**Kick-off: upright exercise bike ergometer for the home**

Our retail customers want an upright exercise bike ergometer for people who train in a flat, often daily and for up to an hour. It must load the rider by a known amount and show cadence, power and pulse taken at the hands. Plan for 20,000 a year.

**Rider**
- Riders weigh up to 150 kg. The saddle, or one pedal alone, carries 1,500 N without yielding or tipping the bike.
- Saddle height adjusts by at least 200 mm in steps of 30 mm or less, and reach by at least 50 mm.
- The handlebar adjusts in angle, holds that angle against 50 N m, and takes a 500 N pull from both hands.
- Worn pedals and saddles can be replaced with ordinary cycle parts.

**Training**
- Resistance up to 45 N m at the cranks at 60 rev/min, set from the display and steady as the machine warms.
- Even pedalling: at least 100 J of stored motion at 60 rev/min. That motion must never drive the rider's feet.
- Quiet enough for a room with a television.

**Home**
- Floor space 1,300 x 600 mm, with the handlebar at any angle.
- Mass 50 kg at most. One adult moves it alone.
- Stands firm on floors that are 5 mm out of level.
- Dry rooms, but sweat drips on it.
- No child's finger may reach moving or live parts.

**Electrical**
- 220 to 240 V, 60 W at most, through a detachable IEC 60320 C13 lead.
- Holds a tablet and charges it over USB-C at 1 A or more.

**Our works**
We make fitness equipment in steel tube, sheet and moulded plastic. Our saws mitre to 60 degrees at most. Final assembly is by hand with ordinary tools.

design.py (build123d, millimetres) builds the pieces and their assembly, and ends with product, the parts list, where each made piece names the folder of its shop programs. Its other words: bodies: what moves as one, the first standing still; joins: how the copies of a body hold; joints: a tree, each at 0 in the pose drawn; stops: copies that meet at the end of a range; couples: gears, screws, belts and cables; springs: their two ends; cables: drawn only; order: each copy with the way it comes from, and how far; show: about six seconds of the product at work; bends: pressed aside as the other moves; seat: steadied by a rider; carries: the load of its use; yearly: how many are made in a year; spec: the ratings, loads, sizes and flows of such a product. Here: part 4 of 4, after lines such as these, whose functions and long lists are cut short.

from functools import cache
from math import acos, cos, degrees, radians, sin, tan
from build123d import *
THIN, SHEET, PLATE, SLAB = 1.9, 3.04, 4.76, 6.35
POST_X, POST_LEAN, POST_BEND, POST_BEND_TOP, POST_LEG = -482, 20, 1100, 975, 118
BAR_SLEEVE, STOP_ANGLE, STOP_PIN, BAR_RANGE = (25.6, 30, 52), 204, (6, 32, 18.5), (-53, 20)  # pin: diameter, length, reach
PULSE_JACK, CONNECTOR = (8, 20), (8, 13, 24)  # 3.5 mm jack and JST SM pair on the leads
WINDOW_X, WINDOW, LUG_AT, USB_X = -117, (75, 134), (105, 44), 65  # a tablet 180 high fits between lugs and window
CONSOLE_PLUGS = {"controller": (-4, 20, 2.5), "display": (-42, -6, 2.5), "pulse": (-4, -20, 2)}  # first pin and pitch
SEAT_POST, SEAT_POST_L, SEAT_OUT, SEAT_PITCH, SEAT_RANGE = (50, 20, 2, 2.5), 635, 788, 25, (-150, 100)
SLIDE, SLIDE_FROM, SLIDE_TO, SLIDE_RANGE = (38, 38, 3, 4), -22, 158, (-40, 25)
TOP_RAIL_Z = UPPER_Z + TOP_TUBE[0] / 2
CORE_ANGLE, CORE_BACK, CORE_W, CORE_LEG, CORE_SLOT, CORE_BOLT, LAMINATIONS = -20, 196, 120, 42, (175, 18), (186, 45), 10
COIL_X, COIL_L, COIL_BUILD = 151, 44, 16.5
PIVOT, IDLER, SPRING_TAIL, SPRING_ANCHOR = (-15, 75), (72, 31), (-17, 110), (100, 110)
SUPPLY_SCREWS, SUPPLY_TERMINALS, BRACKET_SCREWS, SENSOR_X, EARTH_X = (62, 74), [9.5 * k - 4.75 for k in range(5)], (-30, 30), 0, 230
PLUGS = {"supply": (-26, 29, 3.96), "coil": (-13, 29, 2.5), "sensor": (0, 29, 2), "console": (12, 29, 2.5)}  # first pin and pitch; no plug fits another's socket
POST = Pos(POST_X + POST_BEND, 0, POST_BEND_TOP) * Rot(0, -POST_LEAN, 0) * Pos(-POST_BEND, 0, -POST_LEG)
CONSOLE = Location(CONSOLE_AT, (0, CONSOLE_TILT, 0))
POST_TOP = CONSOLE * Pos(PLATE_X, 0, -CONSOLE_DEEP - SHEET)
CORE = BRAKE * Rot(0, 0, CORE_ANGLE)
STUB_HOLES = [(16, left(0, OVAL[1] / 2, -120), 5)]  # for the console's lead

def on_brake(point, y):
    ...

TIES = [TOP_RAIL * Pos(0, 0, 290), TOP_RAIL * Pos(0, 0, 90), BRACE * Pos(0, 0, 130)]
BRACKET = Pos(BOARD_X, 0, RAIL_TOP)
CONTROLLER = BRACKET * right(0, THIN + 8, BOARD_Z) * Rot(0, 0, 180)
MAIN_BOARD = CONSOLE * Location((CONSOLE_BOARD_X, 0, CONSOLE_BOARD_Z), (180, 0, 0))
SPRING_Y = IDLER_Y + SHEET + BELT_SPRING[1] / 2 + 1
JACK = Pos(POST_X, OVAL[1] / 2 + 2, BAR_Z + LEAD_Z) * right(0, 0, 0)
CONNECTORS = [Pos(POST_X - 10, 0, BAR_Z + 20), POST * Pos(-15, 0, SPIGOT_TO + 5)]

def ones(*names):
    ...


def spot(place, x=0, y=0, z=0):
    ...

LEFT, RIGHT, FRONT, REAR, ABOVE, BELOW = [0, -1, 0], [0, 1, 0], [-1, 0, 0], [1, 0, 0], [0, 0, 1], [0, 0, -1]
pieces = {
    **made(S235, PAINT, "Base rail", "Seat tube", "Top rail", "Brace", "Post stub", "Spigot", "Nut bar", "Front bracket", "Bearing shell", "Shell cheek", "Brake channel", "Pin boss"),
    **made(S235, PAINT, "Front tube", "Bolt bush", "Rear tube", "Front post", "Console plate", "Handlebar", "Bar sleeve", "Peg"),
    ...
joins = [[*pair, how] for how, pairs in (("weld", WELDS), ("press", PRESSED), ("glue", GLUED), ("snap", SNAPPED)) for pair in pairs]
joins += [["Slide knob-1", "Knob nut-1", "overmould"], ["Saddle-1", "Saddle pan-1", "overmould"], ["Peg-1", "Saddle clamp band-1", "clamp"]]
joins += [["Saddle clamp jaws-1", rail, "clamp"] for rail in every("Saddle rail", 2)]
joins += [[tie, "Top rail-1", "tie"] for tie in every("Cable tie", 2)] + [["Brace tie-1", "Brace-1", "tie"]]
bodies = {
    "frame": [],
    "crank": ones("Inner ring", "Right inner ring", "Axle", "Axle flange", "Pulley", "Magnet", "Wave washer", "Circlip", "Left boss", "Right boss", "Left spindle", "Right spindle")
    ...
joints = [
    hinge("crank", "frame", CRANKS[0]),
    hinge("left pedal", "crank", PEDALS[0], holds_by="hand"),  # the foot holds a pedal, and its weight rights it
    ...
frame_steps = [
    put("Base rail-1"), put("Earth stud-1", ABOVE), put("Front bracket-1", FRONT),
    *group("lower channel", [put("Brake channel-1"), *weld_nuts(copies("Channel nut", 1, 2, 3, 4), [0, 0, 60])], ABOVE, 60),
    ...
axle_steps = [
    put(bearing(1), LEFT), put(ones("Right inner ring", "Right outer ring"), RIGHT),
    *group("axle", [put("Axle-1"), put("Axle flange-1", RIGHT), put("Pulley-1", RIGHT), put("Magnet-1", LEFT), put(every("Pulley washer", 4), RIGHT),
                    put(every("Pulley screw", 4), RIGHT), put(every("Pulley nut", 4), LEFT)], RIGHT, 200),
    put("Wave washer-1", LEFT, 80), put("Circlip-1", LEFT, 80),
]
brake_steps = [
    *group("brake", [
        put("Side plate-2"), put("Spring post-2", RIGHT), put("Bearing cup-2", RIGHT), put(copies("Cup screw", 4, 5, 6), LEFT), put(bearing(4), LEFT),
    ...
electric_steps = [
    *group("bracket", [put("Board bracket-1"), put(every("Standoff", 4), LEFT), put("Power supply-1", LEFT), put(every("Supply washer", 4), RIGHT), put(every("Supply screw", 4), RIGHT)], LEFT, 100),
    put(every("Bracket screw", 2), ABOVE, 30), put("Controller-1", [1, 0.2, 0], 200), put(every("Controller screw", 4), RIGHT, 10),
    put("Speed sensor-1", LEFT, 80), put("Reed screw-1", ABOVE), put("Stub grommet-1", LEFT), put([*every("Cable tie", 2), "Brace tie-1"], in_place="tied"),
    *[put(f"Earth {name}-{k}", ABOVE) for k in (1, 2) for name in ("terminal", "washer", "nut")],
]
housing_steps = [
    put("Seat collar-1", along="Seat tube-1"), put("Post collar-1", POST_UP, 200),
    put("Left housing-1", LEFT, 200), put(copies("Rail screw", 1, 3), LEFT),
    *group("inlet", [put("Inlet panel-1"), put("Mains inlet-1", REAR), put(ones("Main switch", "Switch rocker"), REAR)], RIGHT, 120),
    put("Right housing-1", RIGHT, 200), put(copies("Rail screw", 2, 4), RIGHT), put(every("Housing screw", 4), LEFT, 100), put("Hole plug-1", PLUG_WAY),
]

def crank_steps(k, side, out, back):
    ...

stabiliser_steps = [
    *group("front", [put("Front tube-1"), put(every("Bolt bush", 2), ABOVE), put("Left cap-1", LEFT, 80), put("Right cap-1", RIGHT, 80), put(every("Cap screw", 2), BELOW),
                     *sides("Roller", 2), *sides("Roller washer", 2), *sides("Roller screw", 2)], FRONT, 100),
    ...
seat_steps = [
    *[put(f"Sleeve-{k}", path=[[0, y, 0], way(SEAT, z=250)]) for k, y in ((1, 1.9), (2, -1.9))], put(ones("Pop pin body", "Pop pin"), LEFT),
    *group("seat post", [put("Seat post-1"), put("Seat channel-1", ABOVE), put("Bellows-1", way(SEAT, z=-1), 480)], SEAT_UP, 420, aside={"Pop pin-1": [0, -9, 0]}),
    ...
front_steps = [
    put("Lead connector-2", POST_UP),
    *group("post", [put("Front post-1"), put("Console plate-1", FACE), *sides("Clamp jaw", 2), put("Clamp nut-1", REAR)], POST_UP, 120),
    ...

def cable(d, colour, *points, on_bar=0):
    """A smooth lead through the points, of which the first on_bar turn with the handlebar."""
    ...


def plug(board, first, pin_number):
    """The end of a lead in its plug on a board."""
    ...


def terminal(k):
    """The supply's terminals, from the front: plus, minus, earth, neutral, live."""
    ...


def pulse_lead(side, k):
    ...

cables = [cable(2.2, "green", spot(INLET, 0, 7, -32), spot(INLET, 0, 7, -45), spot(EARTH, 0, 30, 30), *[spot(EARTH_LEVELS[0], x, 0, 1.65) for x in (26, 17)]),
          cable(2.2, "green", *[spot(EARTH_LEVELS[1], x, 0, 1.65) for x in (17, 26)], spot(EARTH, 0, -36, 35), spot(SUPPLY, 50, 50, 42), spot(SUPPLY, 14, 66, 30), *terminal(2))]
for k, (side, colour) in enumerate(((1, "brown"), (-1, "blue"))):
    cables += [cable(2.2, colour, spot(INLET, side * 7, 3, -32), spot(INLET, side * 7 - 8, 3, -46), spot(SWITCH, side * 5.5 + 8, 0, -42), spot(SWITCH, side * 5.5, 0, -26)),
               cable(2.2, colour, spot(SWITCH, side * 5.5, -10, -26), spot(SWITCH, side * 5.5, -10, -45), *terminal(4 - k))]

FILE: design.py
for k, colour in enumerate(("red", "black")):
    cables += [cable(2, colour, *terminal(k)[::-1], spot(BRACKET, 0, 4 * k, 148), *plug(CONTROLLER, PLUGS["supply"], k)),
               cable(2, colour, spot(CORE, COIL_X, 4 * k, LAMINATIONS * SHEET / 2 + COIL_BUILD), (-170, -38, 160 + 3 * k), spot(TIES[2], 2.4 * k - 1.2, -16.5, -15),
                     spot(TIES[2], 2.4 * k - 1.2, -16.5, 8), (0, -20, 200 + 3 * k), (80, -20, 205 + 3 * k), (130, 10, 205), *plug(CONTROLLER, PLUGS["coil"], k)),
               cable(1.2, colour, (SENSOR_X + 5, 10 + 2 * k, TOP_RAIL_Z + 29), (40, 21, TOP_RAIL_Z + 20), (100, 22 + 2 * k, 280), *plug(CONTROLLER, PLUGS["sensor"], k)),
               pulse_lead(-1, k), pulse_lead(1, k)]

cables += [  # the console's two short leads are plugged on its board before it is closed; four cores each, and six to the display
    cable(3, "black", *plug(MAIN_BOARD, CONSOLE_PLUGS["pulse"], 1.5)[::-1], spot(POST_TOP, 6, 0, 2), spot(JACK, z=-PULSE_JACK[1] - 9), spot(JACK, z=-PULSE_JACK[1])),
    cable(4.5, "black", *plug(MAIN_BOARD, CONSOLE_PLUGS["controller"], 1.5)[::-1], spot(POST_TOP, -8, 0, 2), spot(CONNECTORS[0], z=CONNECTOR[2]), spot(CONNECTORS[0]),
          (POST_X - 8, 0, POST_BEND_TOP), spot(CONNECTORS[1], z=CONNECTOR[2]), spot(CONNECTORS[1]), spot(POST, -15, 0, -50),
          *[spot(POST * STUB_HOLES[0][1], z=z) for z in (-12, 6)], (-295, -28, TOP_RAIL_Z),
          *[spot(tie, y=-17.5) for tie in TIES[:2]], (60, -20, TOP_RAIL_Z - 8), (120, -20, 320), (140, 0, 230), *plug(CONTROLLER, PLUGS["console"], 1.5)),
    cable(3, "grey", spot(CONSOLE, WINDOW_X + 36, 0, -10.6), spot(CONSOLE, WINDOW_X + 42, 0, -19), *plug(MAIN_BOARD, CONSOLE_PLUGS["display"], 0)),
]

product = {
    "name": "Upright exercise bike ergometer",
    "yearly": 20000,
    "pieces": pieces,
    "bodies": bodies,
    "joins": joins,
    "joints": joints,
    "stops": [{"joint": "seat reach", "at": end, "between": ones("Slide", "Slide bolt")} for end in SLIDE_RANGE]
    + [{"joint": "seat height", "at": SEAT_POST_L - SEAT_OUT, "between": ones("Seat post", "Base rail")}]
    + [{"joint": "handlebar", "at": end, "between": ones("Stop pin", name)} for end, name in zip(BAR_RANGE, ("Clamp cap", "Clamp nut"))],
    "couples": [{"follows": "pinion", "drive": "crank", "between": ones("Flywheel shaft", "Pulley"), "belt": "Belt-1"},
                {"follows": "idler", "drive": "crank", "between": ["Outer ring-5", "Pulley-1"], "belt": "Belt-1", "crossed": True}],
    "bends": [["Belt-1", "Outer ring-5"], ["Belt-1", "Outer ring-6"]],
    "springs": [
        {"copy": "Belt spring-1", "from": ["tensioner", spot(on_brake(SPRING_TAIL, SPRING_Y), 3)], "to": ["frame", spot(on_brake(SPRING_ANCHOR, SPRING_Y), -3)]},
    ],
    "order": frame_steps + axle_steps + brake_steps + electric_steps + housing_steps + crank_steps(1, "Left", LEFT, RIGHT) + crank_steps(2, "Right", RIGHT, LEFT)
    + stabiliser_steps + seat_steps + front_steps,
    "show": [
        {"move": {"switch": 16}, "light": True, "seconds": 0.4},
        {"move": {"pop pin": 9}, "seconds": 0.3},
        {"move": {"seat height": SEAT_PITCH}, "seconds": 0.8},
        {"move": {"pop pin": 0}, "seconds": 0.3},
        {"move": {"crank": 1080, "left pedal": -1080, "right pedal": -1080}, "seconds": 3.8, "steady": True},
        {"move": {"flywheel": 720}, "seconds": 0.4},
    ],
    "carries": [{"on": ["Saddle-1"], "newtons": 1500}],
    "seat": "Saddle-1",
    "cables": cables,
    "spec": {
        "size": [None, 520, 1400], "grams": 40000, "volts": 230, "watts": 60,  # the length changes with the handlebar's angle
        "loads": [{"on": "Saddle-1", "newtons": 1500}, {"on": "Pedal-1", "newtons": 1500}, {"joint": "crank", "newton_metres": 51}, {"joint": "handlebar", "newton_metres": 50}],
        "work": [{"drive": "crank", "by": "foot", "out": "pinion", "travel": 3000, "newtons": 6000}],
    },
}
